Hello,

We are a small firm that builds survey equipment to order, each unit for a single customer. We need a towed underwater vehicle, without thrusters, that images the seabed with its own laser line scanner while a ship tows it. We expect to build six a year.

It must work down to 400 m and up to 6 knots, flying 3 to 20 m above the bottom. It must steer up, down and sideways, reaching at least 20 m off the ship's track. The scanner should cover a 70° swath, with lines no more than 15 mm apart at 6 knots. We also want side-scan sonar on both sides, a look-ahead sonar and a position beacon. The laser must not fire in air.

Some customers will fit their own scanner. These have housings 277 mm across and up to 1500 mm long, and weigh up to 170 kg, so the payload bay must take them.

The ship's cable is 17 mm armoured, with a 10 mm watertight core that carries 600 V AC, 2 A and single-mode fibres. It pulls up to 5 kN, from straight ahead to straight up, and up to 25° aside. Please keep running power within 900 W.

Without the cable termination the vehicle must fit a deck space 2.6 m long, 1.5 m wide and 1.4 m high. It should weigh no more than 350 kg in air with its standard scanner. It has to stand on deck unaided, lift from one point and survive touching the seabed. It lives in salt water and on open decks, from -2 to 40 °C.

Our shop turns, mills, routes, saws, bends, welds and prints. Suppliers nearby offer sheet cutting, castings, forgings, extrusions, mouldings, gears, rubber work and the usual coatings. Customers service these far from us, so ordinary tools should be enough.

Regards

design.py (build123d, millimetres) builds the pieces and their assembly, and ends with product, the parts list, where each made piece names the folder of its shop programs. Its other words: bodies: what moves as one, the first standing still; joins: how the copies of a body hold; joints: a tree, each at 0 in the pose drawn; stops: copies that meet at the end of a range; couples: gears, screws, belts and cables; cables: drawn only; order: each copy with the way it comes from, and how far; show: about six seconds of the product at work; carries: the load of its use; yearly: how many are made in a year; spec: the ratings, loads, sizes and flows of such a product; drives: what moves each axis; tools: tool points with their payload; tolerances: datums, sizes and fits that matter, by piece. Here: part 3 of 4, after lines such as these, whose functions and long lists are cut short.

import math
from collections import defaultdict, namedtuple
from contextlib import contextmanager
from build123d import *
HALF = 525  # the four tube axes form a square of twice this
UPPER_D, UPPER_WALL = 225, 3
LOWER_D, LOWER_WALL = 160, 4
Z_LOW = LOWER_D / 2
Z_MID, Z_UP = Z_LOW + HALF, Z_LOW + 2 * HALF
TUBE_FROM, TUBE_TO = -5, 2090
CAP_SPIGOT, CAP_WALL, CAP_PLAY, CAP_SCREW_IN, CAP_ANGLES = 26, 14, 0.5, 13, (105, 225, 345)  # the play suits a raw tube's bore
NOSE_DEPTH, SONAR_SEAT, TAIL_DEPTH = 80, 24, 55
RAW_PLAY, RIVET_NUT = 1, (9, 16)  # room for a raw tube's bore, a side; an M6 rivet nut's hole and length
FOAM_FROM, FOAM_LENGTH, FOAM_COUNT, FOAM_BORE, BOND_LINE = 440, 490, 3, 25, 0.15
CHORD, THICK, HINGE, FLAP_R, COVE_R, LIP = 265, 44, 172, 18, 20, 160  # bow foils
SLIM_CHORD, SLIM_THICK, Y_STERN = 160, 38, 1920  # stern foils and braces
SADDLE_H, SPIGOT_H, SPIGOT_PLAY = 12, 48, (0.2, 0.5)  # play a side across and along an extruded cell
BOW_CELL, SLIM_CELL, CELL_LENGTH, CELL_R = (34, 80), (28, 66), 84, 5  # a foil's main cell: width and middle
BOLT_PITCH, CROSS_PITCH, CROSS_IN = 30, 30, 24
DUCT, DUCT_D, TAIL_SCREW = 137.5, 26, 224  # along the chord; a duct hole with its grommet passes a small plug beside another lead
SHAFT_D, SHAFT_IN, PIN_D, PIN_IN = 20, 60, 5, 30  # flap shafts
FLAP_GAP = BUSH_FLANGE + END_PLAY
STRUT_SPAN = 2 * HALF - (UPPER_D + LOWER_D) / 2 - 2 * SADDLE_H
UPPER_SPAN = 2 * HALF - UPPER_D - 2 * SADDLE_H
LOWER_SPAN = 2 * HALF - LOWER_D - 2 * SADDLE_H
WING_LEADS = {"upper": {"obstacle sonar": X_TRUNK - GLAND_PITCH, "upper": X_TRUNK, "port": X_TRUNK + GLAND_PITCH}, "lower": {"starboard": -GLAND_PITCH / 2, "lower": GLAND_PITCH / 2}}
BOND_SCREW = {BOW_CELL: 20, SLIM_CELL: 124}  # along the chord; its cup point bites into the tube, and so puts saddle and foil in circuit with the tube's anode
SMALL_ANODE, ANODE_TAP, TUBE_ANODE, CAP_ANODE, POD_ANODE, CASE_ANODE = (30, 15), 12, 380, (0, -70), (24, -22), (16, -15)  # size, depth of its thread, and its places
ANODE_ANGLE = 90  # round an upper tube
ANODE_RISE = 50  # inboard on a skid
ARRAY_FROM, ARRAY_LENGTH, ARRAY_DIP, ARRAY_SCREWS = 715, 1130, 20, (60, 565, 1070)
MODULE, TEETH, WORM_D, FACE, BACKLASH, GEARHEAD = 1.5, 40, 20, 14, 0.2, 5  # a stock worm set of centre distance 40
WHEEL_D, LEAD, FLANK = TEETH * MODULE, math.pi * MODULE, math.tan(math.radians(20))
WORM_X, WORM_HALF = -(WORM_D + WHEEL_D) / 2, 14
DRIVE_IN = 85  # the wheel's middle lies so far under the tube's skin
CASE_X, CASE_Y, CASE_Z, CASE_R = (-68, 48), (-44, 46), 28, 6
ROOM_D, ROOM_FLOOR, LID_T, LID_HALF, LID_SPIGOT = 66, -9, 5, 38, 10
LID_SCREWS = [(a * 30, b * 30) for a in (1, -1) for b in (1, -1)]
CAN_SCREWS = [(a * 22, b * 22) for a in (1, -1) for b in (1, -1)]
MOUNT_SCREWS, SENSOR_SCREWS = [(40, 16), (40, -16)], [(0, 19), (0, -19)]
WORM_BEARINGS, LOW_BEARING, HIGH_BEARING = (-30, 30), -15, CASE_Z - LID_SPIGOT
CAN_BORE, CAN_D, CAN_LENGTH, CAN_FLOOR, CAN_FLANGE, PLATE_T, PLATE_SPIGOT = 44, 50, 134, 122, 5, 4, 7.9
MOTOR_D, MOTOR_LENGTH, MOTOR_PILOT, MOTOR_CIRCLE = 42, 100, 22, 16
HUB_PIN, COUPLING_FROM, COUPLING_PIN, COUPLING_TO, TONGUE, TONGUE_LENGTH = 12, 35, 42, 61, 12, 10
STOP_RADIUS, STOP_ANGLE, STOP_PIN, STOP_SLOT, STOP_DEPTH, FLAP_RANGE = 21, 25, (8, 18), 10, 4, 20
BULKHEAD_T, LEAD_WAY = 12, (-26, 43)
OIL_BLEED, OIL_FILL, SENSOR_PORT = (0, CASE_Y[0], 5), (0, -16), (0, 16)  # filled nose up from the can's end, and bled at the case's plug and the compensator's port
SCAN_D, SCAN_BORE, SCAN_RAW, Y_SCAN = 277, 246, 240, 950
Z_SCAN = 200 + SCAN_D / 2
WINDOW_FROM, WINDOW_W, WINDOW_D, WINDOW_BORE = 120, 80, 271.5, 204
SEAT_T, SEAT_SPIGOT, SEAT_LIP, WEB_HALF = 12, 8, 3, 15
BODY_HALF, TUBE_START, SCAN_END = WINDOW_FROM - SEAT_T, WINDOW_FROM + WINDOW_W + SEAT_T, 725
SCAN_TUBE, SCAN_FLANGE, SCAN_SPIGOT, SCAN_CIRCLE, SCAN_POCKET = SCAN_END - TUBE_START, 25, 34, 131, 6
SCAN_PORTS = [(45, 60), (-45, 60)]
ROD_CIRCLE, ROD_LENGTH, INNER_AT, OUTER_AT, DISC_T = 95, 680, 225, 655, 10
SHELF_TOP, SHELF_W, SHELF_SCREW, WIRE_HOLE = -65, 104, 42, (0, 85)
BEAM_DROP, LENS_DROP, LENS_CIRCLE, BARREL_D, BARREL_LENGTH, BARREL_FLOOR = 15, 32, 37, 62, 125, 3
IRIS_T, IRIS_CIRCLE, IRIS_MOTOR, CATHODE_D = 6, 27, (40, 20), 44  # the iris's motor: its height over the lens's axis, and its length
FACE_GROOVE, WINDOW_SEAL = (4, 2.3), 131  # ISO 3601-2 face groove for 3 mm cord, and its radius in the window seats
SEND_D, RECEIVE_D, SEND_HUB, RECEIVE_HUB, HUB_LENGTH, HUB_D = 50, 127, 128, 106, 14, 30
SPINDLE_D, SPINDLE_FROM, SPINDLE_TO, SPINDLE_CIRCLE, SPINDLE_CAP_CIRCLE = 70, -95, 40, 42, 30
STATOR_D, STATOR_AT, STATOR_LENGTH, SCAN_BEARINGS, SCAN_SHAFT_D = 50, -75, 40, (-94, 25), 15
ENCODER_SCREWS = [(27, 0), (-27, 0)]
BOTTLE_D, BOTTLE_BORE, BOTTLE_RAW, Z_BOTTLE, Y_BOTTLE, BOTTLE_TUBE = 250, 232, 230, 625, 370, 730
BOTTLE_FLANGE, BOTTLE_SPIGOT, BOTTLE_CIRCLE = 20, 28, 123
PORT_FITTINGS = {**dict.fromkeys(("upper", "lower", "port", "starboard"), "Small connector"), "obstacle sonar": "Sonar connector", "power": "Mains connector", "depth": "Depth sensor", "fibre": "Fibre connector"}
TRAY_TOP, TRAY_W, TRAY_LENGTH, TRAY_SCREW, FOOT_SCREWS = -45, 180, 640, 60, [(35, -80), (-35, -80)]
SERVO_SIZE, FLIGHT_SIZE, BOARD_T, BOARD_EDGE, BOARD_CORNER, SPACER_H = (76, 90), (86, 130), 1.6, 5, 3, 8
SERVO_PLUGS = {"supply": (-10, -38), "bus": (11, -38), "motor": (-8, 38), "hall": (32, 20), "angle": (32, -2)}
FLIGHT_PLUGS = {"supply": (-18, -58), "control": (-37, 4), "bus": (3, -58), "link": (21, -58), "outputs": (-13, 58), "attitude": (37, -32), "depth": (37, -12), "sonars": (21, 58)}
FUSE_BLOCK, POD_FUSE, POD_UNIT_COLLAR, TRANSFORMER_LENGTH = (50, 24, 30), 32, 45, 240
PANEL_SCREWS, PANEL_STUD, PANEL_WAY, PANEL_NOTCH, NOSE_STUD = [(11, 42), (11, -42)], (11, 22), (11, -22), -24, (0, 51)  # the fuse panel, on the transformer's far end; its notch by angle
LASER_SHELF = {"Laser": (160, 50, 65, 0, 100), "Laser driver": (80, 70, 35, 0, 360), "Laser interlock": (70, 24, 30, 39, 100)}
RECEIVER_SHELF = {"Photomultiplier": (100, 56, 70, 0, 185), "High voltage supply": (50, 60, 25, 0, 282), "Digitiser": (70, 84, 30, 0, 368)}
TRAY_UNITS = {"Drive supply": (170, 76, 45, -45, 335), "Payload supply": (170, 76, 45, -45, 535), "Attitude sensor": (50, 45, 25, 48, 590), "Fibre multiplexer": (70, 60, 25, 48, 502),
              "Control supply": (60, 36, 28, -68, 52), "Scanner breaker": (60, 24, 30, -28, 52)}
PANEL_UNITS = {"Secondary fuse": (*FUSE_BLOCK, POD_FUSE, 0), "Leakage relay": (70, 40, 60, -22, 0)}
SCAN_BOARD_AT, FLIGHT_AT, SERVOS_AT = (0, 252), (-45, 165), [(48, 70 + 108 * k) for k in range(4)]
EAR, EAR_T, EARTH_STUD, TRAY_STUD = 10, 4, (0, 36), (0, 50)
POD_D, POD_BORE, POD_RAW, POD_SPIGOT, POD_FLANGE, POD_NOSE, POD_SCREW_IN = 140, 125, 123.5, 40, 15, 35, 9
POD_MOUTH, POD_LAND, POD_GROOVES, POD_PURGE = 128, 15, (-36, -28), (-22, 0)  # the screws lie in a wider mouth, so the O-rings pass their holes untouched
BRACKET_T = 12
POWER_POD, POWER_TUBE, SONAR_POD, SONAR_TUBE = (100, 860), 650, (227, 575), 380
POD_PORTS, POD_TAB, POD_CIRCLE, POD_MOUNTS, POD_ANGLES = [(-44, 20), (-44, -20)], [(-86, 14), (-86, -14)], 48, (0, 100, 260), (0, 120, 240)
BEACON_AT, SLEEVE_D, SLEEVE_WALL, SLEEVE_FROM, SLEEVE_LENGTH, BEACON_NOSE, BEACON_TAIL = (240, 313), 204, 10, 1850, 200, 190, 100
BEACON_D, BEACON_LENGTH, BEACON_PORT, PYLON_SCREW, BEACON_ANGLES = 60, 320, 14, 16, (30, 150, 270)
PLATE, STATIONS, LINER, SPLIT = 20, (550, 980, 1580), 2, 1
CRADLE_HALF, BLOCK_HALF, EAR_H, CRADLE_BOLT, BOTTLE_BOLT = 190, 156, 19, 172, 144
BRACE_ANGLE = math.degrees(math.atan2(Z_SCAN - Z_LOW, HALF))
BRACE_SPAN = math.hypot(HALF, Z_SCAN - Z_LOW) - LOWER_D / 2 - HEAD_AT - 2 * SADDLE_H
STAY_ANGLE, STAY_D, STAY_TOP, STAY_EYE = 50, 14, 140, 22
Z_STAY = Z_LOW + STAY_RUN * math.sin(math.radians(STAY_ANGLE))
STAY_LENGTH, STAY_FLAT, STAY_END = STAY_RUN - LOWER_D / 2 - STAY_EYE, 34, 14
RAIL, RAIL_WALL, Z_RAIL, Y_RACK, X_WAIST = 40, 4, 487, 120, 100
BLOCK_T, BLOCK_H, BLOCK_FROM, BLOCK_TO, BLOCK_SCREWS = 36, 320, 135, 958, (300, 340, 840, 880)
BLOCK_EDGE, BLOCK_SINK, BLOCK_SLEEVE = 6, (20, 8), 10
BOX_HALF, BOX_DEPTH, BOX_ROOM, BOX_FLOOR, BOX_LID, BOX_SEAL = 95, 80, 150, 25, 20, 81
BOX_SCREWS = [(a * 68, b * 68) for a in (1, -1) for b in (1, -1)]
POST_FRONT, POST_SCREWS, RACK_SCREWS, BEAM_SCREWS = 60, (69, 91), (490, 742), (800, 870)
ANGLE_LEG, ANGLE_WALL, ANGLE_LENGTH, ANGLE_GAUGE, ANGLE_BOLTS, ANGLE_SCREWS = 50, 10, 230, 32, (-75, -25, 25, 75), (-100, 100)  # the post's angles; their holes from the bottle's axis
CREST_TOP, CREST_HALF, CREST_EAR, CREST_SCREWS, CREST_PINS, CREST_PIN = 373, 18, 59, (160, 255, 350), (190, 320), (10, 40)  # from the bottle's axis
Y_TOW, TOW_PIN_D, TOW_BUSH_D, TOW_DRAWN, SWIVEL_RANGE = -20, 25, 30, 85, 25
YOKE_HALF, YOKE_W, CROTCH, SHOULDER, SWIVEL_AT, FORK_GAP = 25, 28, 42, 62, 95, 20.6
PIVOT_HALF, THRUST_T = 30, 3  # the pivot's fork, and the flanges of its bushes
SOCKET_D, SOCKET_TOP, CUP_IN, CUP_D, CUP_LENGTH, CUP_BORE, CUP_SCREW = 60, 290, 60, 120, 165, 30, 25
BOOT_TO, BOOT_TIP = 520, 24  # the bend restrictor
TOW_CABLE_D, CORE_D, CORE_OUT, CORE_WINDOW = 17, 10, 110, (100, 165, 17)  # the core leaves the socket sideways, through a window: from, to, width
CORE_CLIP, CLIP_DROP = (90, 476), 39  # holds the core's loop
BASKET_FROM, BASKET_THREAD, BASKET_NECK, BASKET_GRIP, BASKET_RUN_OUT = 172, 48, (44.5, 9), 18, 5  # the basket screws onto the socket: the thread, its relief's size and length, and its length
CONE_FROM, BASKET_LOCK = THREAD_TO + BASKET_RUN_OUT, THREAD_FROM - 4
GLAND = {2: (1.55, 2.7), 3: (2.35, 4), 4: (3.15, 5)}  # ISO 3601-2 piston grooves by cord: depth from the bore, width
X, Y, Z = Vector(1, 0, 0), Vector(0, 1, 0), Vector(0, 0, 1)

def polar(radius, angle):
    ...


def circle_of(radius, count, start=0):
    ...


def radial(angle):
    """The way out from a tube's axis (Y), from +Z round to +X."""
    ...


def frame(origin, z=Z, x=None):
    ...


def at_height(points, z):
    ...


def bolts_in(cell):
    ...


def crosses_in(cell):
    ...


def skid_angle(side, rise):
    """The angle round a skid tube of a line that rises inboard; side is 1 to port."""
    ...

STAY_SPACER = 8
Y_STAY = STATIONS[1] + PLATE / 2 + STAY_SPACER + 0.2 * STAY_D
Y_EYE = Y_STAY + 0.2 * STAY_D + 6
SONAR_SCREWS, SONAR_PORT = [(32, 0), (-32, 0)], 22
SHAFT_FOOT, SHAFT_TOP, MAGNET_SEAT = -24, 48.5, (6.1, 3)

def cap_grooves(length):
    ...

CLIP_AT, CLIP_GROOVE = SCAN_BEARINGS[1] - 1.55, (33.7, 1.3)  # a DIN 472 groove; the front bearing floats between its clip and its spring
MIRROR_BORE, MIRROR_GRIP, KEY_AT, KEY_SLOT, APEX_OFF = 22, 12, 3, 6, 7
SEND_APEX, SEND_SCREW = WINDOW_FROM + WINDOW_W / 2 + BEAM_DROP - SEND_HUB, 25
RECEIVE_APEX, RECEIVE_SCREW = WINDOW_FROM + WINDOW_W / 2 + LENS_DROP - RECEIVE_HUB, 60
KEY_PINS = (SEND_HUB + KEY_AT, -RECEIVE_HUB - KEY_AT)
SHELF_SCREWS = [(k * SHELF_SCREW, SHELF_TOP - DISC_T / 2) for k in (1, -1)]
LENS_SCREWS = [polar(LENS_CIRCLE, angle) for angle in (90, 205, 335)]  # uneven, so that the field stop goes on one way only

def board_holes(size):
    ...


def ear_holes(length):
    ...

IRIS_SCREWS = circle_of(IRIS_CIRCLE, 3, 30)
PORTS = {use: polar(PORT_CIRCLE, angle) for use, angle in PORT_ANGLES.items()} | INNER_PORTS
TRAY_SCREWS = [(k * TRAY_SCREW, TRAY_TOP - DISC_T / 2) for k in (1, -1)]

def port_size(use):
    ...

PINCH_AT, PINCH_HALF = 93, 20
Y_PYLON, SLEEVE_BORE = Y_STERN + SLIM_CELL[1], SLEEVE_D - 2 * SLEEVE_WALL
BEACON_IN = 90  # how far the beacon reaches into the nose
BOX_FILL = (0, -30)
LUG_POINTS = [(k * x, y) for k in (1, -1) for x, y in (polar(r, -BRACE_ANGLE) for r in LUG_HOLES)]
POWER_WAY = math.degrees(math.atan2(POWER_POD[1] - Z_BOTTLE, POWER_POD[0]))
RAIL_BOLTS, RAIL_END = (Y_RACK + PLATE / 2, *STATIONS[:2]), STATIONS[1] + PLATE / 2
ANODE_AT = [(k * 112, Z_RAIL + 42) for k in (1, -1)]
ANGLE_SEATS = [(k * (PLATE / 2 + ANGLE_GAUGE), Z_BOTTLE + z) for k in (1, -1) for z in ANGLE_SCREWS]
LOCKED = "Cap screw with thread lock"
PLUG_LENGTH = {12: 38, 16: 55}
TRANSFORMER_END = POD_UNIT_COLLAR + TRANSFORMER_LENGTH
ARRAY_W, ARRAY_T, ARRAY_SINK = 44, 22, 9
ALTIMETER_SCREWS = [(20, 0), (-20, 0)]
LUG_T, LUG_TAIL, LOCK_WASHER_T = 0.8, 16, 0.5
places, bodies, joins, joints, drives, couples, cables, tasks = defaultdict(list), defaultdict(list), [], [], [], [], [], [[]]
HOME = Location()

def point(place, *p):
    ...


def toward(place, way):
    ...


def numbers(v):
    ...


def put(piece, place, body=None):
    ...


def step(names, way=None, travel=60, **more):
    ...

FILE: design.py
def fit(piece, place, way=Z, travel=60, body=None, join=None, **more):
    """Adds a copy, which comes from way in its own frame."""
    name = put(piece, place, body)
    step([name], toward(place, way), travel, **more)
    if join:
        joins.append([name, *join])
    return name


def fit_all(piece, spots, way=Z, travel=60, body=None):
    names = [put(piece, place, body) for place in spots]
    step(names, toward(spots[0], way), travel)
    return names


def screws(kind, d, length, base, points, along=-Z, body=None, travel=None):
    return fit_all(f"{kind} M{d}x{length}", [base * frame(p, -Vector(along)) for p in points], Z, travel or length + 5, body)


def bonding_screws(kind, d, length, base, points, along=-Z):
    """Screws on serrated washers, which join the bare seats under them to the bare threads below."""
    fit_all({4: "Earth lock washer", 5: "Bonding washer", 6: "Bonding washer M6"}[d], [base * frame(p, -Vector(along)) for p in points], travel=20)
    screws(kind, d, length, base, [Vector(p) - Vector(along) * LOCK_WASHER_T for p in points], along)


def small_anode(seat, screw=25):
    fit("Small anode", seat, travel=30)
    bonding_screws("Cap screw", 6, screw, seat, [(0, 0, SMALL_ANODE[1])])


def o_ring(piece, place, body=None):
    name = put(piece, place, body)
    step([name], in_place="opened")
    return name


def bearing(code, place, way, body, travel=100):
    outer, inner = put(f"Bearing {code} outer ring", place), put(f"Bearing {code} inner ring", place, body)
    step([outer, inner], toward(place, way), travel)
    return outer, inner


@contextmanager
def group(name, way=None, travel=100, path=None, **more):
    """What is built aside and then goes in as one."""
    tasks.append([])
    yield
    steps = tasks.pop()
    earlier = bool(tasks[-1])
    tasks[-1] += [{"group": name, "steps": steps}, {"put": ["@" + name], **({} if not earlier else {"path": path} if path else {"from": numbers(way), "travel": travel}), **more}]


def cable(d, finish, *corners, on="frame"):
    """Runs straight from corner to corner, and rounds each with up to six diameters of radius. on: its body, or one for each corner."""
    corners = [Vector(c) for c in corners]
    on = [on] * len(corners) if isinstance(on, str) else on
    legs = [b - a for a, b in zip(corners, corners[1:])]
    turns = [0] + [math.tan(math.radians(u.get_angle(v)) / 2) for u, v in zip(legs, legs[1:])] + [0]
    room = [leg.length / max(a + b, 1e-6) for leg, a, b in zip(legs, turns, turns[1:])]
    through = [(on[0], corners[0], legs[0])]
    for k in range(1, len(legs)):
        back = turns[k] * min((3.2 if k in (1, len(legs) - 1) else 6) * d, room[k - 1], room[k])
        through += [(on[k], corners[k] - legs[k - 1].normalized() * back, legs[k - 1]), (on[k], corners[k] + legs[k].normalized() * back, legs[k])]
    through.append((on[-1], corners[-1], legs[-1]))
    through = [spot for k, spot in enumerate(through) if k == 0 or (spot[1] - through[k - 1][1]).length > 0.5]
    cables.append({"d": d, "finish": finish, "through": [[body, numbers(p), numbers(way.normalized())] for body, p, way in through]})


def arch(base, start, end, height):
    """The way from one terminal on a shelf to another."""
    return [point(base, p) for p in (start, (*start[:2], height), (*end[:2], height), end)]


def jumper(base, start, end, height, finish, d=3):
    cable(d, finish, *arch(base, start, end, height))


def both_leads(*corners):
    """Plus and minus, side by side."""
    for offset, finish in ((2, "red plastic"), (-2, "black plastic")):
        cable(3, finish, *[corner + X * offset for corner in corners])


def power_leads(base, start, end, height):
    both_leads(*arch(base, start, end, height))


def earth_stud(stud, body=None):
    """Gives the first two corners of its lead."""
    fit("Earth lock washer", stud, travel=20, body=body)
    fit("Earth lug", stud * Pos(0, 0, LOCK_WASHER_T), travel=20, body=body)
    screws("Earth screw", 4, 10, stud, [(0, 0, LOCK_WASHER_T + LUG_T)], body=body)
    return [point(stud, 0, -LUG_TAIL - out, LOCK_WASHER_T + 2.2) for out in (0, 9)]


def earth(cap, spigot, port, flange, turn=(-42, 42)):
    """Bonds a housing's cap to the earth pin of one of its connectors; gives the way into its lug."""
    barrel = earth_stud(cap * frame((*EARTH_STUD, -spigot), -Z, Y))
    cable(2.5, "green-yellow plastic", *barrel, point(cap, *turn, -spigot - 18), point(cap, *port, -spigot - 18), point(cap, *port, flange - 16))
    return barrel


def mount_board(piece, size, plugs, base, at):
    holes = [(at[0] + x, at[1] + y) for x, y in board_holes(size)]
    fit_all("Board spacer", [base * Pos(x, y, 0) for x, y in holes])
    fit(piece, base * Pos(*at, SPACER_H))
    screws("Cap screw", 3, 16, base, at_height(holes, SPACER_H + BOARD_T))
    return {name: (at[0] + x, at[1] + y, SPACER_H + BOARD_T) for name, (x, y) in plugs.items()}


def mount_units(units, base):
    for name, (length, _, _, x, y) in units.items():
        fit(name, base * Pos(x, y, 0), travel=100)
        screws("Cap screw", 4, 12, base * Pos(x, y, 0), at_height(ear_holes(length), EAR_T))
    return {name: (x, y, height) for name, (_, _, height, x, y) in units.items()}


def seal_in(piece, base, start, cord):
    return o_ring(piece, base * Pos(0, 0, start + GLAND[cord][1] / 2))


# The corners, turning like a pinwheel: each drives the flap on its +Z side and carries the idle end of the one on its +X side.
CORNERS = {"starboard": (Pos(-HALF, 0, Z_LOW), LOWER_D), "upper": (Pos(-HALF, 0, Z_UP) * Rot(0, 90, 0), UPPER_D),
           "port": (Pos(HALF, 0, Z_UP) * Rot(0, 180, 0), UPPER_D), "lower": (Pos(HALF, 0, Z_LOW) * Rot(0, 270, 0), LOWER_D)}
BLACK, YELLOW, FIBRE = "black rubber", "#e8c84a plastic", "orange plastic"
FLIP = Rot(0, 180, 0)


def root(corner, angle, y=0):
    place, d = CORNERS[corner]
    return place * Rot(0, angle, 0) * Pos(0, y, d / 2)


def cross_screws(place, cell, z):
    screws("Countersunk screw", 6, 30, place, [((THICK if cell == BOW_CELL else SLIM_THICK) / 2, y, z) for y in crosses_in(cell)], -X)


def rivet_nuts(wall, spots):
    joins.extend([name, wall, "crimp"] for name in fit_all("Rivet nut", spots))  # pulled until they bulge and grip the wall


def build_tube(corner):
    place, d = CORNERS[corner]
    upper, side = d == UPPER_D, 1 if place.position.X > 0 else -1
    size, wall = ("Upper", UPPER_WALL) if upper else ("Lower", LOWER_WALL)
    pipe = fit("Upper tube" if upper else "Port skid tube" if side > 0 else "Starboard skid tube", place)

    def bond(angle, y, way):
        fit(f"{size} insert", root(corner, angle, y) * Pos(0, 0, -wall), way * Y, round(60 + (TUBE_TO - y if way > 0 else y)), join=(pipe, "glue"))

    bow, slim = [root(corner, angle) for angle in (0, 90)], [root(corner, angle, Y_STERN) for angle in (0, 90)]
    if upper:
        for k in range(FOAM_COUNT):
            y = FOAM_FROM + k * FOAM_LENGTH
            fit("Buoyancy core", Pos(0, 0, RAW_PLAY - BOND_LINE) * place * frame((0, y, 0), Y), Z, TUBE_TO - y + 20, join=(pipe, "glue"))
    else:
        bond(skid_angle(side, STAY_ANGLE), Y_EYE, -1)
        for y, way in zip(STATIONS[::2], (-1, 1)):
            bond(skid_angle(side, BRACE_ANGLE), y - SLIM_CHORD / 2 + SLIM_CELL[1], way)
            slim.append(root(corner, skid_angle(side, BRACE_ANGLE), y - SLIM_CHORD / 2))
    fit(f"{size} bulkhead", place * frame((0, TAIL_SCREW + BULKHEAD_T / 2, 0), -Y, X), Z, 260, join=(pipe, "glue"))
    for angle in (0, 90):
        bond(angle, BOW_CELL[1], -1)
    for y in bolts_in(SLIM_CELL):
        fit(f"{size} knee", place * frame((0, Y_STERN + y + PLATE / 2, 0), -Y, X), -Z, 200, join=(pipe, "glue"))
    for foot, cell in [(p, BOW_CELL) for p in bow] + [(p, SLIM_CELL) for p in slim]:
        seat = fit(f"{size} {'bow' if cell == BOW_CELL else 'slim'} saddle", foot)
        screws("Cap screw", 10, 80, foot, [(0, y, SADDLE_H + SPIGOT_H) for y in bolts_in(cell)])
        fit("Bonding screw", foot * Pos(0, BOND_SCREW[cell], 10), travel=20)
        if cell == BOW_CELL:
            screws("Countersunk screw", 6, 30, foot, [(0, TAIL_SCREW, SADDLE_H)])
            fit("Flap bush", foot * Pos(0, HINGE, SADDLE_H), join=(seat, "press"))
            if abs(toward(foot, Z).X) > 0.5:  # the wings carry the trunks
                fit("Duct grommet", foot * Pos(0, DUCT, SADDLE_H), join=(seat, "press"))
    for foot in slim[2:]:
        head = foot * Pos(0, 0, BRACE_SPAN + 2 * SADDLE_H) * FLIP
        brace = (foot if side > 0 else head) * Pos(0, 0, SADDLE_H)
        fit("Brace", brace, Z * side, 120)
        fit("Brace head", head, -Z, 120)
        for z in (CROSS_IN, BRACE_SPAN - CROSS_IN):
            cross_screws(brace, SLIM_CELL, z)
    zinc = root(corner, ANODE_ANGLE if upper else skid_angle(side, ANODE_RISE), TUBE_ANODE)
    rivet_nuts(pipe, [zinc])
    small_anode(zinc, 30)
    if not upper:
        array = root(corner, skid_angle(side, 180 + ARRAY_DIP), ARRAY_FROM)
        rivet_nuts(pipe, [array * Pos(0, y, 0) for y in ARRAY_SCREWS])
        fit("Side-scan array", array)
        screws("Button screw", 6, 30, array, [(0, y, ARRAY_T - ARRAY_SINK) for y in ARRAY_SCREWS])
        fit("Eye bolt", root(corner, skid_angle(side, STAY_ANGLE), Y_EYE) * Pos(0, 0, STAY_EYE))


# Each side of the square: its foils, flap, span, and the corner and angle from which the foils' countersinks face outward or up
SIDES = {"starboard": ("Broad strut", "Slender strut", "Side flap", STRUT_SPAN, "upper", 90), "upper": ("Upper bow wing", "Upper stern wing", "Upper flap", UPPER_SPAN, "port", 90),
         "port": ("Broad strut", "Slender strut", "Side flap", STRUT_SPAN, "lower", 90), "lower": ("Lower bow wing", "Lower stern wing", "Lower flap", LOWER_SPAN, "lower", 0)}


def side_foils(name):
    bow, slim, _, _, corner, angle = SIDES[name]
    return [(piece, root(corner, angle, y) * Pos(0, 0, SADDLE_H), cell) for piece, y, cell in ((bow, 0, BOW_CELL), (slim, Y_STERN, SLIM_CELL))]


def build_side(name, way):
    for piece, place, _ in side_foils(name):
        step([put(piece, place)], way, 150)
    body, hinge = f"{name} flap", root(name, 0) * Pos(0, HINGE, SADDLE_H + FLAP_GAP)
    with group(body, way, 150):
        blade = fit(SIDES[name][2], hinge, body=body)
        for shaft, end in (("Driven shaft", hinge), ("Idle shaft", hinge * Pos(0, 0, SIDES[name][3] - 2 * FLAP_GAP) * FLIP)):
            fit(shaft, end, -Z, 80, body)
            fit("Cross pin", end * frame((-15, 0, PIN_IN), X), Z, 40, body, (blade, "press"))


def screw_side(name):
    for _, place, cell in side_foils(name):
        for z in (CROSS_IN, SIDES[name][3] - CROSS_IN):
            cross_screws(place, cell, z)


def drive_frame(name):
    return root(name, 0) * Pos(0, HINGE, -DRIVE_IN)

def build_drive(name):
    drive, out, fast = drive_frame(name), f"{name} flap", f"{name} worm"
    axis = drive * frame((WORM_X, 0, 0), Y, X)
    plate = axis * Pos(0, 0, CASE_Y[1])
    face, can = plate * Pos(0, 0, PLATE_T + PLATE_SPIGOT), plate * Pos(0, 0, PLATE_T)
    with group(f"{name} drive", -Y, 450):
        fit("Drive case", drive)
        bearing("6000", axis * Pos(0, 0, WORM_BEARINGS[0]), Z, fast)
        with group(f"{name} wheel", toward(drive, Z), 80):  # each tight bearing is pressed on in the open, by its inner ring
            shaft = fit("Output shaft", drive, body=out)
            wheel = fit("Worm wheel", drive, Z, 70, out, (shaft, "press"))
            fit("Cross pin", drive * frame((0, -15, HUB_PIN), Y), Z, 50, out, (wheel, "press"))
            fit("Stop pin", drive * Pos(STOP_RADIUS, 0, ROOM_FLOOR - 3), -Z, 30, out, (wheel, "press"))
            for code, z, way in (("6802", LOW_BEARING, -Z), ("6804", HIGH_BEARING, Z)):
                joins.append([bearing(code, drive * Pos(0, 0, z), way, out, 50)[1], shaft, "press"])
            fit("Sensor magnet", drive * Pos(0, 0, SHAFT_FOOT), -Z, 10, out, (shaft, "glue"))
        with group(fast, Y, 90, lead=round(LEAD, 4), at=numbers(axis.position)):
            worm = fit("Worm", axis, body=fast)
            joins.append([bearing("6000", axis * Pos(0, 0, WORM_BEARINGS[1]), Z, fast, 30)[1], worm, "press"])
        with group(f"{name} motor", Y, 40):
            fit("Motor plate", plate)
            for start in (-5.7, PLATE_T + 3):
                seal_in("Motor O-ring", plate, start, 2)
            motor = [put("Gear motor", face), put("Gear motor shaft", face, fast)]
            step(motor, Y, 40)
            screws("Countersunk screw", 3, 25, plate, at_height(circle_of(MOTOR_CIRCLE, 3, 90), -PLATE_SPIGOT), Z)
        fit("Motor can", can, Z, 130)
        bonding_screws("Cap screw", 4, 16, can, at_height(CAN_SCREWS[:1], CAN_FLANGE))
        screws("Cap screw", 4, 16, can, at_height(CAN_SCREWS[1:], CAN_FLANGE))
        for fitting, spot in (("Sealing plug", OIL_FILL), ("Sensor gland", SENSOR_PORT), ("Small connector", (0, 0))):
            fit(fitting, can * Pos(*spot, CAN_LENGTH))
        lid = drive * Pos(0, 0, CASE_Z)
        with group(f"{name} lid", toward(drive, Z), 50):
            cover = fit("Drive lid", lid)
            fit("Lip seal", lid, Z, 20, join=(cover, "press"))
            seal_in("Lid O-ring", lid, -6.5, 2)
        bonding_screws("Cap screw", 4, 12, lid, at_height(LID_SCREWS[:1], LID_T))
        screws("Cap screw", 4, 12, lid, at_height(LID_SCREWS[1:], LID_T))
        coupling = fit("Coupling", drive, Z, 30, out)
        fit("Cross pin", drive * frame((0, -15, COUPLING_PIN), Y), -Z, 70, out, (coupling, "press"))
        sensor = drive * Pos(0, 0, -CASE_Z) * FLIP
        fit("Angle encoder", sensor)
        screws("Cap screw", 4, 12, sensor, at_height(SENSOR_SCREWS, EAR_T))
        fit("Sealing plug", drive * frame(OIL_BLEED, -Y))
        fit("Compensator", drive * frame((WORM_X, CASE_Y[0], 0), -Y))
        small_anode(drive * frame((CASE_ANODE[0], CASE_Y[0], CASE_ANODE[1]), -Y))
    screws("Cap screw", 8, 100, drive, [(x, CASE_Y[0], z) for x, z in MOUNT_SCREWS], Y)
    joints.append({"name": out, "type": "hinge", "on": "frame", "moves": out, "at": numbers(drive.position), "axis": numbers(toward(drive, Z)), "range": [-FLAP_RANGE, FLAP_RANGE]})
    joints.append({"name": fast, "type": "hinge", "on": "frame", "moves": fast, "at": numbers(axis.position), "axis": [0, 1, 0]})
    couples.append({"follows": fast, "drive": out, "ratio": TEETH, "between": [worm, wheel]})
    drives.append({"joint": out, "by": motor, "rated": 25, "peak": 40, "speed": 3000 * 6 / (TEETH * GEARHEAD), "brake": False})  # 1.2 and 1.9 N m at the ground worm, in oil; it locks itself at rest
    tip = CASE_Y[1] + PLATE_T + CAN_LENGTH + PLUG_LENGTH[12]
    cable(3, BLACK, point(face, 0, 0, MOTOR_LENGTH), point(can, 0, 0, CAN_FLOOR))
    cable(3, BLACK, *[point(drive, p) for p in ((0, 0, -CASE_Z - 12), (0, 0, -CASE_Z - 24), (LEAD_WAY[0], 20, -LEAD_WAY[1]), (LEAD_WAY[0], tip + 5, -LEAD_WAY[1]), (WORM_X, tip + 5, -SENSOR_PORT[1]))], point(can, *SENSOR_PORT, CAN_FLOOR + 2))
    cable(2, "grey plastic", *arch(can, (*SENSOR_PORT, CAN_FLOOR + 2), (0, 0, CAN_FLOOR), CAN_FLOOR - 9))  # the encoder shares the motor's plug


def cap_tube(corner):
    place, d = CORNERS[corner]
    nose_cap, tail_cap = ("Skid cap",) * 2 if d == LOWER_D else ("Sonar nose" if corner == "upper" else "Nose dome", "Tail cap")
    front = place * frame((0, TUBE_FROM, 0), -Y, X)
    if corner == "upper":
        with group("obstacle sonar", -Y):
            fit(nose_cap, front)
            fit("Obstacle sonar", front * Pos(0, 0, SONAR_SEAT))
            fit_all("Large washer M8", [front * Pos(x, y, SONAR_SEAT - 17) for x, y in SONAR_SCREWS], -Z)
            screws("Cap screw", 8, 30, front, at_height(SONAR_SCREWS, SONAR_SEAT - 17), Z)
    else:
        fit(nose_cap, front)
    fit(tail_cap, place * frame((0, TUBE_TO, 0), Y, Z))
    for angle in CAP_ANGLES:
        screws("Button screw", 6, 20, root(corner, angle), [(0, y, 0) for y in (TUBE_FROM + CAP_SCREW_IN, TUBE_TO - CAP_SCREW_IN)])


FORE, AFT = frame((0, Y_SCAN, Z_SCAN), -Y, X), frame((0, Y_SCAN, Z_SCAN), Y, -X)
SHELF = frame((0, SHELF_TOP, INNER_AT + DISC_T), Y, -X)
IRIS = AFT * Pos(0, -LENS_DROP, INNER_AT + BARREL_LENGTH)


def window_seat(place, way):
    with group(f"window seat {len(places['Window seat']) + 1}", way, 140):
        fit("Window seat", place)
        for z, side in ((FACE_GROOVE[1] / 2, -Z), (SEAT_T - FACE_GROOVE[1] / 2, Z)):
            fit("Window O-ring", place * Pos(0, 0, z), side)


def build_scanner():
    fit("Scanner body", FORE)
    with group("spindle", -Y, 240):
        housing = fit("Spindle housing", FORE)
        fit("Preload spring", FORE * Pos(0, 0, SCAN_BEARINGS[1] + 9), -Z, 150)
        rings = [bearing("6002", FORE * Pos(0, 0, SCAN_BEARINGS[1]), -Z, "scan shaft", 150)[1]]
        fit("Circlip", FORE * Pos(0, 0, CLIP_AT + 0.05), -Z, 150)
        stator = fit("Scan motor stator", FORE * Pos(0, 0, STATOR_AT), -Z, 80, join=(housing, "glue"))
        with group("scan rotor", Y, 260):
            shaft = fit("Scan shaft", FORE, body="scan shaft")
            rotor = fit("Scan motor rotor", FORE * Pos(0, 0, STATOR_AT), -Z, 110, "scan shaft", (shaft, "glue"))
            rings.append(bearing("6002", FORE * Pos(0, 0, SCAN_BEARINGS[0]), -Z, "scan shaft", 60)[1])
        joins.extend([ring_, shaft, "press"] for ring_ in rings)
        fit("Spindle cap", FORE * Pos(0, 0, SPINDLE_FROM), -Z)
        screws("Cap screw", 4, 16, FORE, at_height(circle_of(SPINDLE_CAP_CIRCLE, 3, 30), SPINDLE_FROM - 6), Z)
        encoder = [put("Scan encoder", FORE * Pos(0, 0, SPINDLE_TO)), put("Scan encoder disc", FORE * Pos(0, 0, SPINDLE_TO + 2), "scan shaft")]
        step(encoder, -Y, 130)
        joins.append([encoder[1], shaft, "glue"])
        screws("Cap screw", 4, 12, FORE, at_height(ENCODER_SCREWS, SPINDLE_TO + EAR_T))
        for z in KEY_PINS:
            fit("Cross pin", FORE * frame((0, -15, z), Y), Z, 60, "scan shaft", (shaft, "press"))
    screws("Cap screw", 5, 20, FORE, at_height(circle_of(SPINDLE_CIRCLE, 3, 30), WEB_HALF + 8))
    fit("Conduit", AFT * Pos(-WIRE_HOLE[0], WIRE_HOLE[1], 0), join=("Scanner body-1", "glue"))
    for piece, hub, length in (("Send mirror", FORE * Pos(0, 0, SEND_HUB), SEND_SCREW), ("Receive mirror", AFT * Pos(0, 0, RECEIVE_HUB), RECEIVE_SCREW)):
        fit(piece, hub, body="scan shaft")
        screws(LOCKED, 5, length, hub, [(0, 0, MIRROR_BORE + length - MIRROR_GRIP)], body="scan shaft")
    joints.append({"name": "scan shaft", "type": "hinge", "on": "frame", "moves": "scan shaft", "at": [0, Y_SCAN, Z_SCAN], "axis": [0, 1, 0]})
    drives.append({"joint": "scan shaft", "by": [stator, rotor], "rated": 0.14, "peak": 0.25, "speed": 4000 * 6, "brake": False})
    terminals, tubes = {}, []
    for half, label, units in ((FORE, "Laser", LASER_SHELF), (AFT, "Receiver", RECEIVER_SHELF)):
        out, cap = toward(half, Z), half * Pos(0, 0, SCAN_END)
        window_seat(half * Pos(0, 0, BODY_HALF), out)
        fit("Scanner window", half * Pos(0, 0, WINDOW_FROM), Z, 120)
        window_seat(half * Pos(0, 0, TUBE_START) * FLIP, out)
        fit_all("Tie rod", [half * Pos(x, y, ROD_LENGTH + 1) for x, y in circle_of(ROD_CIRCLE, 4, 45)], Z, 250)
        tubes.append(fit("Scanner tube", half * Pos(0, 0, TUBE_START), Z, 520))
        with group(f"{label} chassis".lower(), out, 540):
            fit(f"{label} shelf", half * SHELF)
            fit("Inner chassis disc", half * Pos(0, 0, INNER_AT), -Z)
            screws("Cap screw", 5, 20, half, at_height(SHELF_SCREWS, INNER_AT), Z)
            fit("Outer chassis disc", half * Pos(0, 0, OUTER_AT))
            screws("Cap screw", 5, 20, half, at_height(SHELF_SCREWS, OUTER_AT + DISC_T))
            if half is FORE:
                terminals |= mount_board("Servo board", SERVO_SIZE, SERVO_PLUGS, half * SHELF, SCAN_BOARD_AT)
            else:
                barrel = half * Pos(0, -LENS_DROP, INNER_AT)
                fit("Lens barrel", barrel, -Z, 150)
                fit("Receiver lens", barrel * Pos(0, 0, -3), -Z)
                fit("Lens O-ring", barrel * Pos(0, 0, -4), -Z)
                fit("Lens retainer", barrel * Pos(0, 0, -8), -Z)
                screws("Cap screw", 4, 16, barrel, at_height(LENS_SCREWS, -8), Z)
                fit("Range iris", IRIS)
                screws("Cap screw", 3, 16, IRIS, at_height(IRIS_SCREWS, IRIS_T))
            terminals |= mount_units(units, half * SHELF)
        fit_all("Rod nut", [half * Pos(x, y, OUTER_AT + DISC_T) for x, y in circle_of(ROD_CIRCLE, 4, 45)], Z, 80)
        with group(f"{label} cap".lower(), out):
            fit("Scanner cap", cap)
            for start in cap_grooves(SCAN_SPIGOT):
                seal_in("Scanner O-ring", cap, start, 4)
            for fitting, spot in zip(("Fibre connector", "Connector") if half is FORE else ("Purge plug", "Immersion switch"), SCAN_PORTS):
                fit(fitting, cap * Pos(*spot, SCAN_FLANGE))
            if half is FORE:
                earth(cap, SCAN_POCKET, SCAN_PORTS[1], SCAN_FLANGE, (-45, 36))
        bonding_screws("Cap screw", 6, 40, cap, at_height(circle_of(SCAN_CIRCLE, 6), SCAN_FLANGE))
        small_anode(cap * Pos(*CAP_ANODE, SCAN_FLANGE))
    small_anode(FORE * frame((-SCAN_D / 2, 0, 0), -X))
    return terminals, tubes


BOTTLE = frame((0, Y_BOTTLE, Z_BOTTLE), -Y, X)
TRAY = BOTTLE * frame((0, TRAY_TOP, -BOTTLE_SPIGOT - DISC_T), Y, X)


def build_bottle():
    pipe, rear = fit("Bottle tube", BOTTLE * FLIP), BOTTLE * FLIP * Pos(0, 0, BOTTLE_TUBE)
    with group("bottle chassis", -Y, 720):
        fit("Bottle front cap", BOTTLE)
        for start in cap_grooves(BOTTLE_SPIGOT):
            seal_in("Bottle O-ring", BOTTLE, start, 4)
        for use, spot in PORTS.items():
            fit(PORT_FITTINGS.get(use, "Connector"), BOTTLE * Pos(*spot, BOTTLE_FLANGE))
        cap_lug = earth(BOTTLE, BOTTLE_SPIGOT, PORTS["power"], BOTTLE_FLANGE, (-40, 55))
        near = BOTTLE * Pos(0, 0, -BOTTLE_SPIGOT - DISC_T)
        with group("tray", Y):
            fit("Tray", TRAY)
            for foot in (near, near * Pos(0, 0, -TRAY_LENGTH) * FLIP):
                fit("Tray foot", foot)
                screws("Countersunk screw", 5, 20, foot, at_height(TRAY_SCREWS, DISC_T))
            terminals, tray_lug = mount_units(TRAY_UNITS, TRAY), earth_stud(TRAY * Pos(*TRAY_STUD, 0))
            flight = mount_board("Flight board", FLIGHT_SIZE, FLIGHT_PLUGS, TRAY, FLIGHT_AT)
            servos = [mount_board("Servo board", SERVO_SIZE, SERVO_PLUGS, TRAY, at) for at in SERVOS_AT]
        screws("Cap screw", 5, 20, near, at_height(FOOT_SCREWS, 0), Z)
    with group("bottle rear cap", Y):
        fit("Bottle rear cap", rear)
        for start in cap_grooves(BOTTLE_SPIGOT):
            seal_in("Bottle O-ring", rear, start, 4)
        fit("Purge plug", rear * Pos(0, 0, BOTTLE_FLANGE))
    for end in (BOTTLE, rear):
        bonding_screws("Cap screw", 5, 30, end, at_height(circle_of(BOTTLE_CIRCLE, 6), BOTTLE_FLANGE))
    small_anode(rear * Pos(*CAP_ANODE, BOTTLE_FLANGE))
    rise = [*tray_lug, point(TRAY, TRAY_STUD[0], 15, 40)]
    cable(2.5, "green-yellow plastic", *rise, point(TRAY, -40, 15, EARTH_STUD[1] - TRAY_TOP), *cap_lug[::-1])
    for x, y, height in (terminals["Drive supply"], terminals["Payload supply"]):
        cable(2.5, "green-yellow plastic", *rise, *[point(TRAY, p) for p in ((TRAY_STUD[0], 15, 100), (x, y - 60, 100), (x, y - 60, height))])
    return pipe, terminals, flight, servos


def radial_screws(end, d, screw_in, length, angles, fasten=screws):
    for angle in angles:
        fasten("Button screw", 6, length, end, [(*polar(d / 2, angle), -screw_in)], (*polar(-1, angle), 0))


def wire_power_pod(cap, panel, terminals, cap_lug, panel_lug, nose_lug):
    """The 600 V core goes by its fuse. The 110 V leaves by its fuse and the leakage relay, and runs back beside the transformer."""
    (x, y), level, end, earth_colour = POD_PORTS[0], -POD_SPIGOT - 24, FUSE_BLOCK[0] / 2, "green-yellow plastic"
    fuse, relay = ([Vector(terminals[name]) + Y * (15 * k) for k in (-1, 1)] for name in PANEL_UNITS)
    outlet = [point(cap, *POD_PORTS[1], z) for z in (-POD_SPIGOT - 8, POD_FLANGE - 16)]

    def beside(turn, height):
        return [point(panel, *polar(POD_RAW / 2 - 2.4, PANEL_NOTCH + turn), z) for z in (height, -DISC_T - TRANSFORMER_LENGTH - 16)]

    cable(3, "brown plastic", *[point(cap, p) for p in ((x, y, POD_FLANGE - 16), (x, y, level), (0, 44, level), (POD_FUSE, 44, level), (POD_FUSE, end, level))])
    cable(3, "brown plastic", *[point(cap, POD_FUSE, -y, z) for y, z in ((end, level), (end + 12, level), (end + 12, -POD_SPIGOT - POD_UNIT_COLLAR))])
    for side, terminal, colour in ((1, fuse[0], "brown plastic"), (-1, relay[0], "blue plastic")):
        jumper(panel, (PANEL_WAY[0], PANEL_WAY[1] - 2 * side, -DISC_T), tuple(terminal), terminal.Z + 14, colour)
        cable(3, colour, *[point(panel, relay[1] + Y * (2 * side) + Z * up) for up in (0, 24)], *beside(3.2 * side, relay[1].Z + 24), *outlet)
    jumper(panel, tuple(fuse[1]), tuple(relay[0] + Y * 4), relay[0].Z + 14, "brown plastic")
    cable(2.5, earth_colour, *cap_lug, *[point(cap, -36, EARTH_STUD[1], -POD_SPIGOT - z) for z in (14, POD_UNIT_COLLAR)])  # to the secondary's neutral, ahead of the relay
    cable(2.5, earth_colour, *cap_lug, *[point(cap, p) for p in ((-42, 36, level - 6), (*POD_PORTS[1], level - 6), (*POD_PORTS[1], POD_FLANGE - 16))])  # on to the bottle
    cable(2.5, earth_colour, *panel_lug, point(panel, PANEL_STUD[0], -14, 20), point(panel, PANEL_STUD[0] + 6, -20, 56), *beside(0, 56), point(cap, -42, 36, level + 8), *cap_lug[::-1])
    cable(2.5, earth_colour, *panel_lug, *[point(panel, p) for p in ((PANEL_STUD[0], -14, 20), (20, -20, 235), (20, 25, 235), (20, 25, 120), (-25, 25, 120), (-40, -25, 240))], *nose_lug[::-1])  # slack enough to lay the nose aside


def build_pod(label, cap, length, unit, connectors, way, clamp=None):
    """The cap is wired in the open, and the tube slides over it last. The radial screws bond tube and nose to the earthed cap."""
    far, inside = cap * Pos(0, 0, -length) * Rot(180, 0, 0), cap * Pos(0, 0, -POD_SPIGOT) * FLIP
    mains, panel = unit == "Transformer", inside * Pos(0, 0, TRANSFORMER_END + DISC_T)
    with group(f"{label} pod".lower(), way, 200):
        fit("Pod cap", cap)
        for start in POD_GROOVES:
            seal_in("Pod O-ring", cap, start, 3)
        for fitting, spot in zip(("Sealing plug", *connectors), (POD_PURGE, *POD_PORTS)):
            fit(fitting, cap * Pos(*spot, POD_FLANGE))
        lug = earth(cap, POD_SPIGOT, POD_PORTS[0], POD_FLANGE)
        if mains:
            mount_units({"Primary fuse": (*FUSE_BLOCK, -POD_FUSE, 0)}, inside)
        fit(unit, inside)  # its stud goes in with thread lock
        if mains:
            fit("Fuse panel", panel * Pos(0, 0, -DISC_T))
            screws("Cap screw", 5, 20, panel, at_height(PANEL_SCREWS, 0))
            terminals, panel_lug = mount_units(PANEL_UNITS, panel), earth_stud(panel * Pos(*PANEL_STUD, 0))
        pipe = fit(f"{label} pod tube", cap * Pos(0, 0, -length), -Z, length)
        radial_screws(cap, POD_D, POD_SCREW_IN, 16, POD_ANGLES, bonding_screws)
        if clamp:
            fit("Pod clamp", clamp, -Z, 300, join=(pipe, "clamp"))
        with group(f"{label} pod nose".lower(), toward(far, Z)):
            fit("Pod nose", far)
            for start in POD_GROOVES:
                seal_in("Pod O-ring", far, start, 3)
            if mains:
                wire_power_pod(cap, panel, terminals, lug, panel_lug, earth_stud(far * frame((*NOSE_STUD, -POD_SPIGOT), -Z, -X)))
        radial_screws(far, POD_D, POD_SCREW_IN, 16, POD_ANGLES, bonding_screws)
        fit("Pod bracket", cap * Pos(0, 0, POD_FLANGE), Z, 80)
        screws("Countersunk screw", 6, 20, cap, [(*polar(POD_CIRCLE, angle), POD_FLANGE + BRACKET_T) for angle in POD_MOUNTS])
        small_anode(cap * Pos(*POD_ANODE, POD_FLANGE))
    for x, y in POD_TAB:
        step([put("Cap screw M8x30", cap * Pos(x, y, POD_FLANGE + BRACKET_T))], path=[numbers(toward(cap, Z) * 90), numbers(way * 250)])
    if clamp:
        screws("Cap screw", 8, 40, clamp, at_height(POD_TAB, PLATE))
        screws("Cap screw", 6, 40, clamp, [(PINCH_AT, PINCH_HALF, PLATE / 2)], -Y)
    for x, y in POD_PORTS[:1] if mains else POD_PORTS:
        cable(4, "black plastic", point(cap, x, y, POD_FLANGE - 16), point(cap, x, y, -POD_SPIGOT - POD_UNIT_COLLAR))


def across(y, z, x=0):
    """The place of a plate that stands across the vehicle, centred on y."""
    return frame((x, y + PLATE / 2, z), -Y, X)


ALONG = frame((-PLATE / 2, 0, 0), X, Y)
POWER_OUT = Vector(polar(1, POWER_WAY)[0], 0, polar(1, POWER_WAY)[1])
POWER_CAP = frame((POWER_POD[0], STATIONS[1] + PLATE / 2 - POD_FLANGE, POWER_POD[1]), Y, POWER_OUT)
SONAR_CAP = frame((SONAR_POD[0], STATIONS[1] - PLATE / 2 + POD_FLANGE, SONAR_POD[1]), -Y, X)
BOX = frame((0, Y_RACK + PLATE, Z_BOTTLE), Y, -X)
ALTIMETER = frame((-BLOCK_HALF - RAIL, sum(BLOCK_SCREWS[2:]) / 2, Z_RAIL), -X, -Y)


def lined(piece, place, way, *liners):
    """A clamp half with the rubber liners that are bonded into it; each grips a housing."""
    with group(f"{piece} {len(places[piece]) + 1}".lower(), way, 200):
        half = fit(piece, place)
        for strip, spot, housing in liners:
            name = fit(strip, spot, -Y, 160, join=(half, "glue"))
            joins.append([name, housing, "clamp"])


def build_payload():
    with group("scanner"):
        scanner_terminals, tubes = build_scanner()
    housings, below = (tubes[0], "Scanner body-1", tubes[1]), Rot(0, 0, 180)
    for y, housing in zip(STATIONS, housings):
        low, high = across(y, Z_SCAN), across(y, Z_BOTTLE)
        lined("Cradle", low, -Z, ("Scanner liner", low * below, housing))
        if y == STATIONS[2]:
            lined("Scanner band", low, Z, ("Scanner liner", low, housing))
        else:
            lined("Twin block", low, Z, ("Scanner liner", low, housing), ("Bottle liner", high * below, "Bottle tube-1"))
        screws(LOCKED, 8, 40, low, [(k * CRADLE_BOLT, SPLIT + EAR_H, PLATE / 2) for k in (1, -1)], -Y)
    with group("bottle", Z, 200):
        pipe, *bottle_terminals = build_bottle()
    for y in STATIONS[:2]:
        high = across(y, Z_BOTTLE)
        lined("Bottle band", high, Z, ("Bottle liner", high, pipe))
        screws(LOCKED, 8, 80, high, [(k * BOTTLE_BOLT, SPLIT + CREST_EAR, PLATE / 2) for k in (1, -1)], -Y)
    rails = [Pos(k * (BLOCK_HALF + RAIL / 2), 0, Z_RAIL) * Rot(0, 90 - 90 * k, 0) for k in (1, -1)]
    for rail, used in zip(rails, (BLOCK_SCREWS, BLOCK_SCREWS[2:])):
        rivet_nuts(fit("Rail", rail, X, 150), [rail * frame((RAIL / 2, y, 0), X) for y in used])
        screws(LOCKED, 10, 25, rail, [(RAIL_WALL - RAIL / 2, y, 0) for y in RAIL_BOLTS[1:]], -X)
    rack = across(Y_RACK + PLATE / 2, 0)
    with group("rack", -Y, 200):
        fit("Rack", rack)
        with group("junction box", Y):
            fit("Junction box", BOX)
            mount_units({"Splice tray": (60, 70, 30, 0, 0)}, BOX * Pos(0, 0, BOX_FLOOR))
            for fitting, (x, y) in zip(("Fibre connector", "Supply connector", "Fibre connector", "Core gland"), circle_of(1, 4)):
                fit(fitting, BOX * frame((x * BOX_HALF, y * BOX_HALF, BOX_DEPTH / 2), (x, y, 0), Z))
                if fitting != "Core gland":
                    cable(4, FIBRE if abs(x) > 0.5 else "grey plastic", *[point(BOX, x * r, y * r, BOX_DEPTH / 2) for r in (BOX_HALF - 16, 35 if abs(x) > 0.5 else 30)])
            fit("Box O-ring", BOX * Pos(0, 0, BOX_DEPTH - FACE_GROOVE[1] / 2))
            fit("Junction lid", BOX * Pos(0, 0, BOX_DEPTH))
            fit_all("Large washer M6", [BOX * Pos(x, y, BOX_DEPTH + BOX_LID) for x, y in BOX_SCREWS])
            screws("Cap screw", 6, 40, BOX, at_height(BOX_SCREWS, BOX_DEPTH + BOX_LID + 1.6))
            fit("Box compensator", BOX * Pos(*BOX_FILL, BOX_DEPTH + BOX_LID))
        screws("Cap screw", 8, 40, BOX, at_height(BOX_SCREWS, -PLATE), Z)
    for rail in rails:
        screws(LOCKED, 10, 25, rail, [(RAIL_WALL - RAIL / 2, RAIL_BOLTS[0], 0)], -X)
    beam = fit("Keel beam", ALONG, Y, 300)
    for y in STATIONS[:2]:
        screws(LOCKED, 10, 40, across(y, Z_BOTTLE), [(0, up, 0) for up in CREST_SCREWS], Z)
        joins.extend([pin, beam, "press"] for pin in fit_all("Crest pin", [across(y, Z_BOTTLE) * Pos(0, up, 0) for up in CREST_PINS], -Z))
    build_pod("Power", POWER_CAP, POWER_TUBE, "Transformer", ("Supply connector", "Mains connector"), POWER_OUT, frame((POWER_POD[0], STATIONS[0] + PLATE / 2, POWER_POD[1]), Y, POWER_OUT))
    build_pod("Sonar", SONAR_CAP, SONAR_TUBE, "Side-scan electronics", ("Connector", "Array connector"), X)
    block = frame((BLOCK_HALF + RAIL, 0, Z_RAIL), X, Y)
    fit("Payload block", block, (Z - X).normalized(), 150)
    seats = [(y, 0, BLOCK_T - BLOCK_SINK[1]) for y in BLOCK_SCREWS]
    fit_all("Block sleeve", [block * Pos(y, 0, 0) for y in BLOCK_SCREWS])
    fit_all("Large washer M6", [block * Pos(*seat) for seat in seats])
    screws("Cap screw", 6, 45, block * Pos(0, 0, 1.6), seats)
    fit("Altimeter", ALTIMETER)
    screws("Cap screw", 6, 25, ALTIMETER, at_height(ALTIMETER_SCREWS, 8))
    for base, spots in ((rack, ANODE_AT), (across(STATIONS[1], Z_SCAN), LUG_POINTS[1::2])):
        fit_all("Anode", [base * Pos(x, y, PLATE) for x, y in spots])
        screws("Cap screw", 10, 40, base, at_height(spots, 2 * PLATE))
    return scanner_terminals, *bottle_terminals


YOKE = Pos(0, Y_TOW, Z_MID) * Rot(90 - TOW_DRAWN, 0, 0)
SOCKET = YOKE * Pos(0, 0, SWIVEL_AT)


def tow_pin(piece, middle, half, body):
    fit(piece, middle * Pos(0, 0, half), Z, 100, body)
    under = middle * Pos(0, 0, -half - 0.5) * FLIP
    fit("Tow washer", under, body=body)
    fit("Tow nut", under * Pos(0, 0, 3), body=body)


def build_tow_joint():
    with group("tow post", -Y, 300):
        post = fit("Tow post", ALONG)
        for side in (Pos(0, 0, PLATE), FLIP):
            fit("Pivot bush", ALONG * Pos(Y_TOW, Z_MID, 0) * side, join=(post, "press"))
    screws(LOCKED, 10, 80, HOME, [(0, POST_FRONT, z) for z in (*RACK_SCREWS, *BEAM_SCREWS)], Y)
    for k in (1, -1):
        step([put("Post angle", frame((k * PLATE / 2, Y_RACK, Z_BOTTLE), -k * Z, k * X))], path=[[0, -35, 0], [k * 20, 0, 0], [0, -250, 0]])
    cheeks = [Vector(PLATE / 2 + ANGLE_WALL, Y_RACK - ANGLE_GAUGE, Z_BOTTLE + z) for z in ANGLE_BOLTS]
    screws("Cap screw", 10, 55, HOME, cheeks, -X)
    fit_all("Post nut", [frame(p - X * (2 * p.X), -X) for p in cheeks])
    screws(LOCKED, 10, 30, HOME, [(x, Y_RACK - ANGLE_WALL, z) for x, z in ANGLE_SEATS], Y)
    screws(LOCKED, 8, 25, HOME, [(0, y, Z_UP - BOW_CELL[0] / 2) for y in POST_SCREWS], travel=70)
    clip = ALONG * Pos(*CORE_CLIP, PLATE)
    fit("Cable clip", clip)
    screws("Cap screw", 5, 20, clip, [(0, 0, 1.5)])
    with group("termination", path=[numbers(toward(YOKE, Z) * 5), [0, -60, 60], [0, -200, 0]]):
        yoke = fit("Tow yoke", YOKE, body="yoke")
        fit("Tow bush", SOCKET * frame((0, -PLATE / 2, 0), Y), body="yoke", join=(yoke, "press"))
        fit("Tow socket", SOCKET, Z, 80, "socket")
        with group("armour basket", toward(SOCKET, Z), 60):  # poured throat down, which putty stops
            basket = fit("Armour basket", SOCKET, body="socket")
            step([resin := put("Armour potting", SOCKET, "socket")], in_place="poured")
        joins.append([resin, basket, "glue"])  # cast round the broomed wires and wedged in the cone, more than bonded
        for k in (1, -1):
            screws("Set screw", 5, 8, SOCKET, [(0, k * (BASKET_NECK[0] / 2 + 8), BASKET_LOCK)], -k * Y, "socket")
        tow_pin("Swivel pin", SOCKET * frame((0, 0, 0), Y, X), YOKE_HALF, "socket")
        fit("Bend restrictor", SOCKET * Pos(0, 0, SOCKET_TOP), body="socket")
        cup = SOCKET * Pos(0, 0, SOCKET_TOP - CUP_IN)
        fit("Strain relief cup", cup, Z, 310, "socket")
        for k in (1, -1):
            screws("Set screw", 8, 30, cup, [(k * CUP_D / 2, 0, CUP_SCREW)], -k * X, "socket")
    tow_pin("Tow pin", YOKE * frame((0, 0, 0), X, Y), PIVOT_HALF, "yoke")
    # The cable's pull sets both joints; on deck the stiff cable keeps the socket upright.
    joints.append({"name": "tow pivot", "type": "hinge", "on": "frame", "moves": "yoke", "at": numbers(YOKE.position), "axis": [1, 0, 0], "range": [TOW_DRAWN - 90, TOW_DRAWN], "holds_by": "load"})
    joints.append({"name": "tow swivel", "type": "hinge", "on": "yoke", "moves": "socket", "at": numbers(SOCKET.position), "axis": numbers(toward(YOKE, Y)), "range": [-SWIVEL_RANGE, SWIVEL_RANGE], "holds_by": "load"})


SLEEVE = frame((BEACON_AT[0], SLEEVE_FROM, BEACON_AT[1]), Y, -X)


def build_beacon():
    fit("Beacon pylon", across(Y_PYLON, BEACON_AT[1], BEACON_AT[0]), -Z, 200)
    with group("beacon pod", path=[[0, 0, 30], [0, 520, 0]]):
        fit("Beacon sleeve", SLEEVE)
        fit("Beacon nose", SLEEVE * FLIP)
        fit("Acoustic beacon", SLEEVE * Pos(0, 0, -BEACON_IN), Z, 320)
        fit("Beacon tail", SLEEVE * Pos(0, 0, SLEEVE_LENGTH), Z, 80)
        for end in (SLEEVE * FLIP, SLEEVE * Pos(0, 0, SLEEVE_LENGTH)):
            radial_screws(end, SLEEVE_D, CAP_SCREW_IN, 25, BEACON_ANGLES)
    screws("Cap screw", 8, 130, HOME, [(BEACON_AT[0] + k * PYLON_SCREW, Y_PYLON, Z_LOW + SLIM_CELL[0] / 2) for k in (1, -1)], Z, travel=170)


def stay_way(side):
    return Vector(-side * polar(1, STAY_ANGLE)[0], 0, polar(1, STAY_ANGLE)[1])


def build_stays():
    for side in (1, -1):
        eye = Vector(side * HALF, Y_STAY, Z_LOW) + stay_way(side) * (LOWER_D / 2 + STAY_EYE)
        top = eye + stay_way(side) * STAY_LENGTH
        fit("Stay spacer", frame(top - Y * (0.2 * STAY_D + STAY_SPACER), Y))
        name = put("Stay", frame(eye - stay_way(side) * STAY_END, stay_way(side).cross(Y), stay_way(side)))
        step([name], path=[numbers(stay_way(side).cross(Y) * side * 24), [0, 430, 0], [side * 200, 0, 200]])
        screws("Cap screw", 10, 30, HOME, [top + Y * (0.2 * STAY_D)], -Y)
        step([put("Cap screw M10x30", frame(eye - Y * (0.2 * STAY_D), -Y))], path=[[0, -40, 0], [side * 200, 0, 100]])
        fit("Stay nut", frame((eye.X, Y_EYE + 6, eye.Z), Y))


with group("starboard frame"):
    with group("starboard skid"):
        build_tube("starboard")
    build_side("starboard", Z)
    with group("starboard float", Z, 150):
        build_tube("upper")
    screw_side("starboard")
build_side("upper", X)
build_side("lower", X)
with group("port frame", X, 500):
    with group("port skid"):
        build_tube("lower")
    build_side("port", Z)
    with group("port float", Z, 150):
        build_tube("port")
    screw_side("port")
screw_side("upper")
screw_side("lower")
GLANDS = {use: frame((x, DUCT, z + way * (THICK / 2 - 0.2)), way * Z) for wing, z, way in (("upper", Z_UP, -1), ("lower", Z_LOW, 1)) for use, x in WING_LEADS[wing].items()}
for spot in GLANDS.values():
    fit("Cable gland", spot)
for corner_name in CORNERS:
    build_drive(corner_name)
    cap_tube(corner_name)
with group("payload", path=[[0, 175, 0], [0, 0, 1150]]):
    IN_SCANNER, IN_BOTTLE, FLIGHT, SERVOS = build_payload()

for station in STATIONS[::2]:
    screws("Cap screw", 10, 40, across(station, Z_SCAN), at_height(LUG_POINTS, 2 * PLATE))
build_stays()
build_tow_joint()
build_beacon()

# ---------------------------------------------------------------- cables
# Rails: 600 V AC, 2 A from the ship by the tow cable, junction box and a 3 A fuse to the transformer; the stop button and insulation monitor on deck open it, which cuts every drive.
#   110 V AC, 9 A from the transformer by a 10 A fuse and a 30 mA leakage relay, both in the pod, to the three supplies in the bottle. Its neutral is earthed in the pod, ahead of the relay.
#   The earth core has studs on the pods' caps, the power pod's nose and panel, the front caps of bottle and scanner, the tray and the supplies; serrated washers on bare seats bond the tubes and the other caps to them.
#   48 V, 12.5 A (25 A for 5 s) from the drive supply to four servo boards, 6 A each at most: each feeds one gear motor (2.6 A, 5.6 A peak) and reads its Hall sensors and angle encoder by that drive's lead. No brakes.
#   24 V, 0.8 A from the control supply to the multiplexer and the flight controller with its depth and attitude sensors. It never leaves the bottle, so no fault outside stops them.
#   24 V, 14 A from the payload supply by a 10 A breaker to the scanner (9.5 A peak), and to the flight board's five outputs, each with its own fuse: side-scan sonar, laser enable, obstacle sonar, altimeter and beacon.
#   In the scanner, 24 V feeds the digitiser and the fifth servo board, which runs the scan motor (3 A, 5.2 A peak) and reads its encoder.
#   Laser driver, high voltage supply and iris get 24 V through the interlock, which closes only with the enable line on (the key switch on deck), the immersion switch shut and the encoder's pulses coming.
# Data: the flight board reads the depth sensor, has the four flap servo boards, the attitude sensor and the breaker on an RS-485 bus inside the bottle, and altimeter and beacon on another. It and both sonars have channels of the multiplexer.
#   The digitiser sets the scan motor's speed; the encoder's index and pulses start and pace its lines.
#   Multiplexer and digitiser each have a fibre to the ship, by optical connectors and the junction box's splice tray.
TAIL = [point(SOCKET, 0, 0, BOOT_TO), (0, -76, 1245), (0, 0, 1315), (0, 55, 1357), (0, 125, 1383)]
cable(BOOT_TIP, "#3a3236 rubber", *TAIL, on="socket")
cable(TOW_CABLE_D, "#e8622c plastic", point(SOCKET, 0, 0, CONE_FROM), *TAIL[1:], (0, 230, 1403), (0, 380, 1408), (0, 570, 1390), (0, 760, 1360), on="socket")
BOX_OUT, Y_BOX, Z_CORE = BOX_HALF + PLUG_LENGTH[16], Y_RACK + PLATE + BOX_DEPTH / 2, CORE_CLIP[1] - CLIP_DROP
cable(CORE_D, "#b9b0a0 rubber", *[point(SOCKET, x, 0, z) for x, z in ((0, CONE_FROM), (0, CORE_OUT + 50), (0, CORE_OUT), (115, CORE_OUT))], (120, -20, 640), (65, 20, 580), (60, 72, 490), (60, 62, 385), (50, 0, 330), (40, -62, 395),
      (25, -15, 470), *[(PLATE / 2 + 7, CORE_CLIP[0] + k * 25, Z_CORE) for k in (-1, 1)], (0, Y_BOX, Z_CORE), (0, Y_BOX, Z_BOTTLE - 30), on=["socket"] * 4 + ["frame"] * 11)  # the core's slack loop; it ends under oil


def from_bottle(use):
    return [point(BOTTLE, *PORTS[use], BOTTLE_FLANGE + out) for out in (PLUG_LENGTH[port_size(use)], PLUG_LENGTH[16] + 38)]


def from_plug(cap, spot, reach):
    return [point(cap, *spot, POD_FLANGE + PLUG_LENGTH[16] + out) for out in (0, reach)]


def from_scanner(k):
    return [point(FORE, *SCAN_PORTS[k], SCAN_END + SCAN_FLANGE + PLUG_LENGTH[16] + out) for out in (0, 40)]


def waist(side, up, y):
    return side * X_WAIST, y, Z_RAIL + up


def tie(piece, member, place):
    step([name := put(piece, place)], in_place="tied")
    joins.append([name, member, "tie"])


BOTTLE_TIES, TIE_ANGLE, SCANNER_TIES, STAY_TIES = (450, 690, 850), -26, (1260, 1350), (210, 350)
TIES = {"Bottle tie": (BOTTLE_D / 2, 30, BOTTLE_D / 2 - 18), "Scanner tie": (SCAN_D / 2, 3.2, SCAN_D / 2 + 3.2), "Stay tie": (STAY_D / 2, 3.2, STAY_D / 2 + 3.2)}


def along_bottle(aside):
    """On the bottle at each tie, and over each band."""
    stops = sorted([(y + k * 25, 5.4) for y in BOTTLE_TIES for k in (-1, 1)] + [(y, 26) for y in STATIONS[:2]])
    return [Vector(0, y, Z_BOTTLE) + radial(TIE_ANGLE + aside) * (BOTTLE_D / 2 + up) for y, up in stops]


def down_stay(side, run):
    return Vector(side * STAY_TOP, Y_STAY, Z_STAY) - stay_way(side) * run


for tie_y in BOTTLE_TIES:
    tie("Bottle tie", "Bottle tube-1", Pos(0, tie_y, Z_BOTTLE) * Rot(0, TIE_ANGLE, 0) * Rot(90, 0, 0))
for tie_y in SCANNER_TIES:
    tie("Scanner tie", "Scanner tube-2", frame((0, tie_y, Z_SCAN), -Y, X))
for number, hand in enumerate((1, -1), 1):
    for tie_run in STAY_TIES:
        tie("Stay tie", f"Stay-{number}", frame(down_stay(hand, tie_run), stay_way(hand), stay_way(hand).cross(Y)))
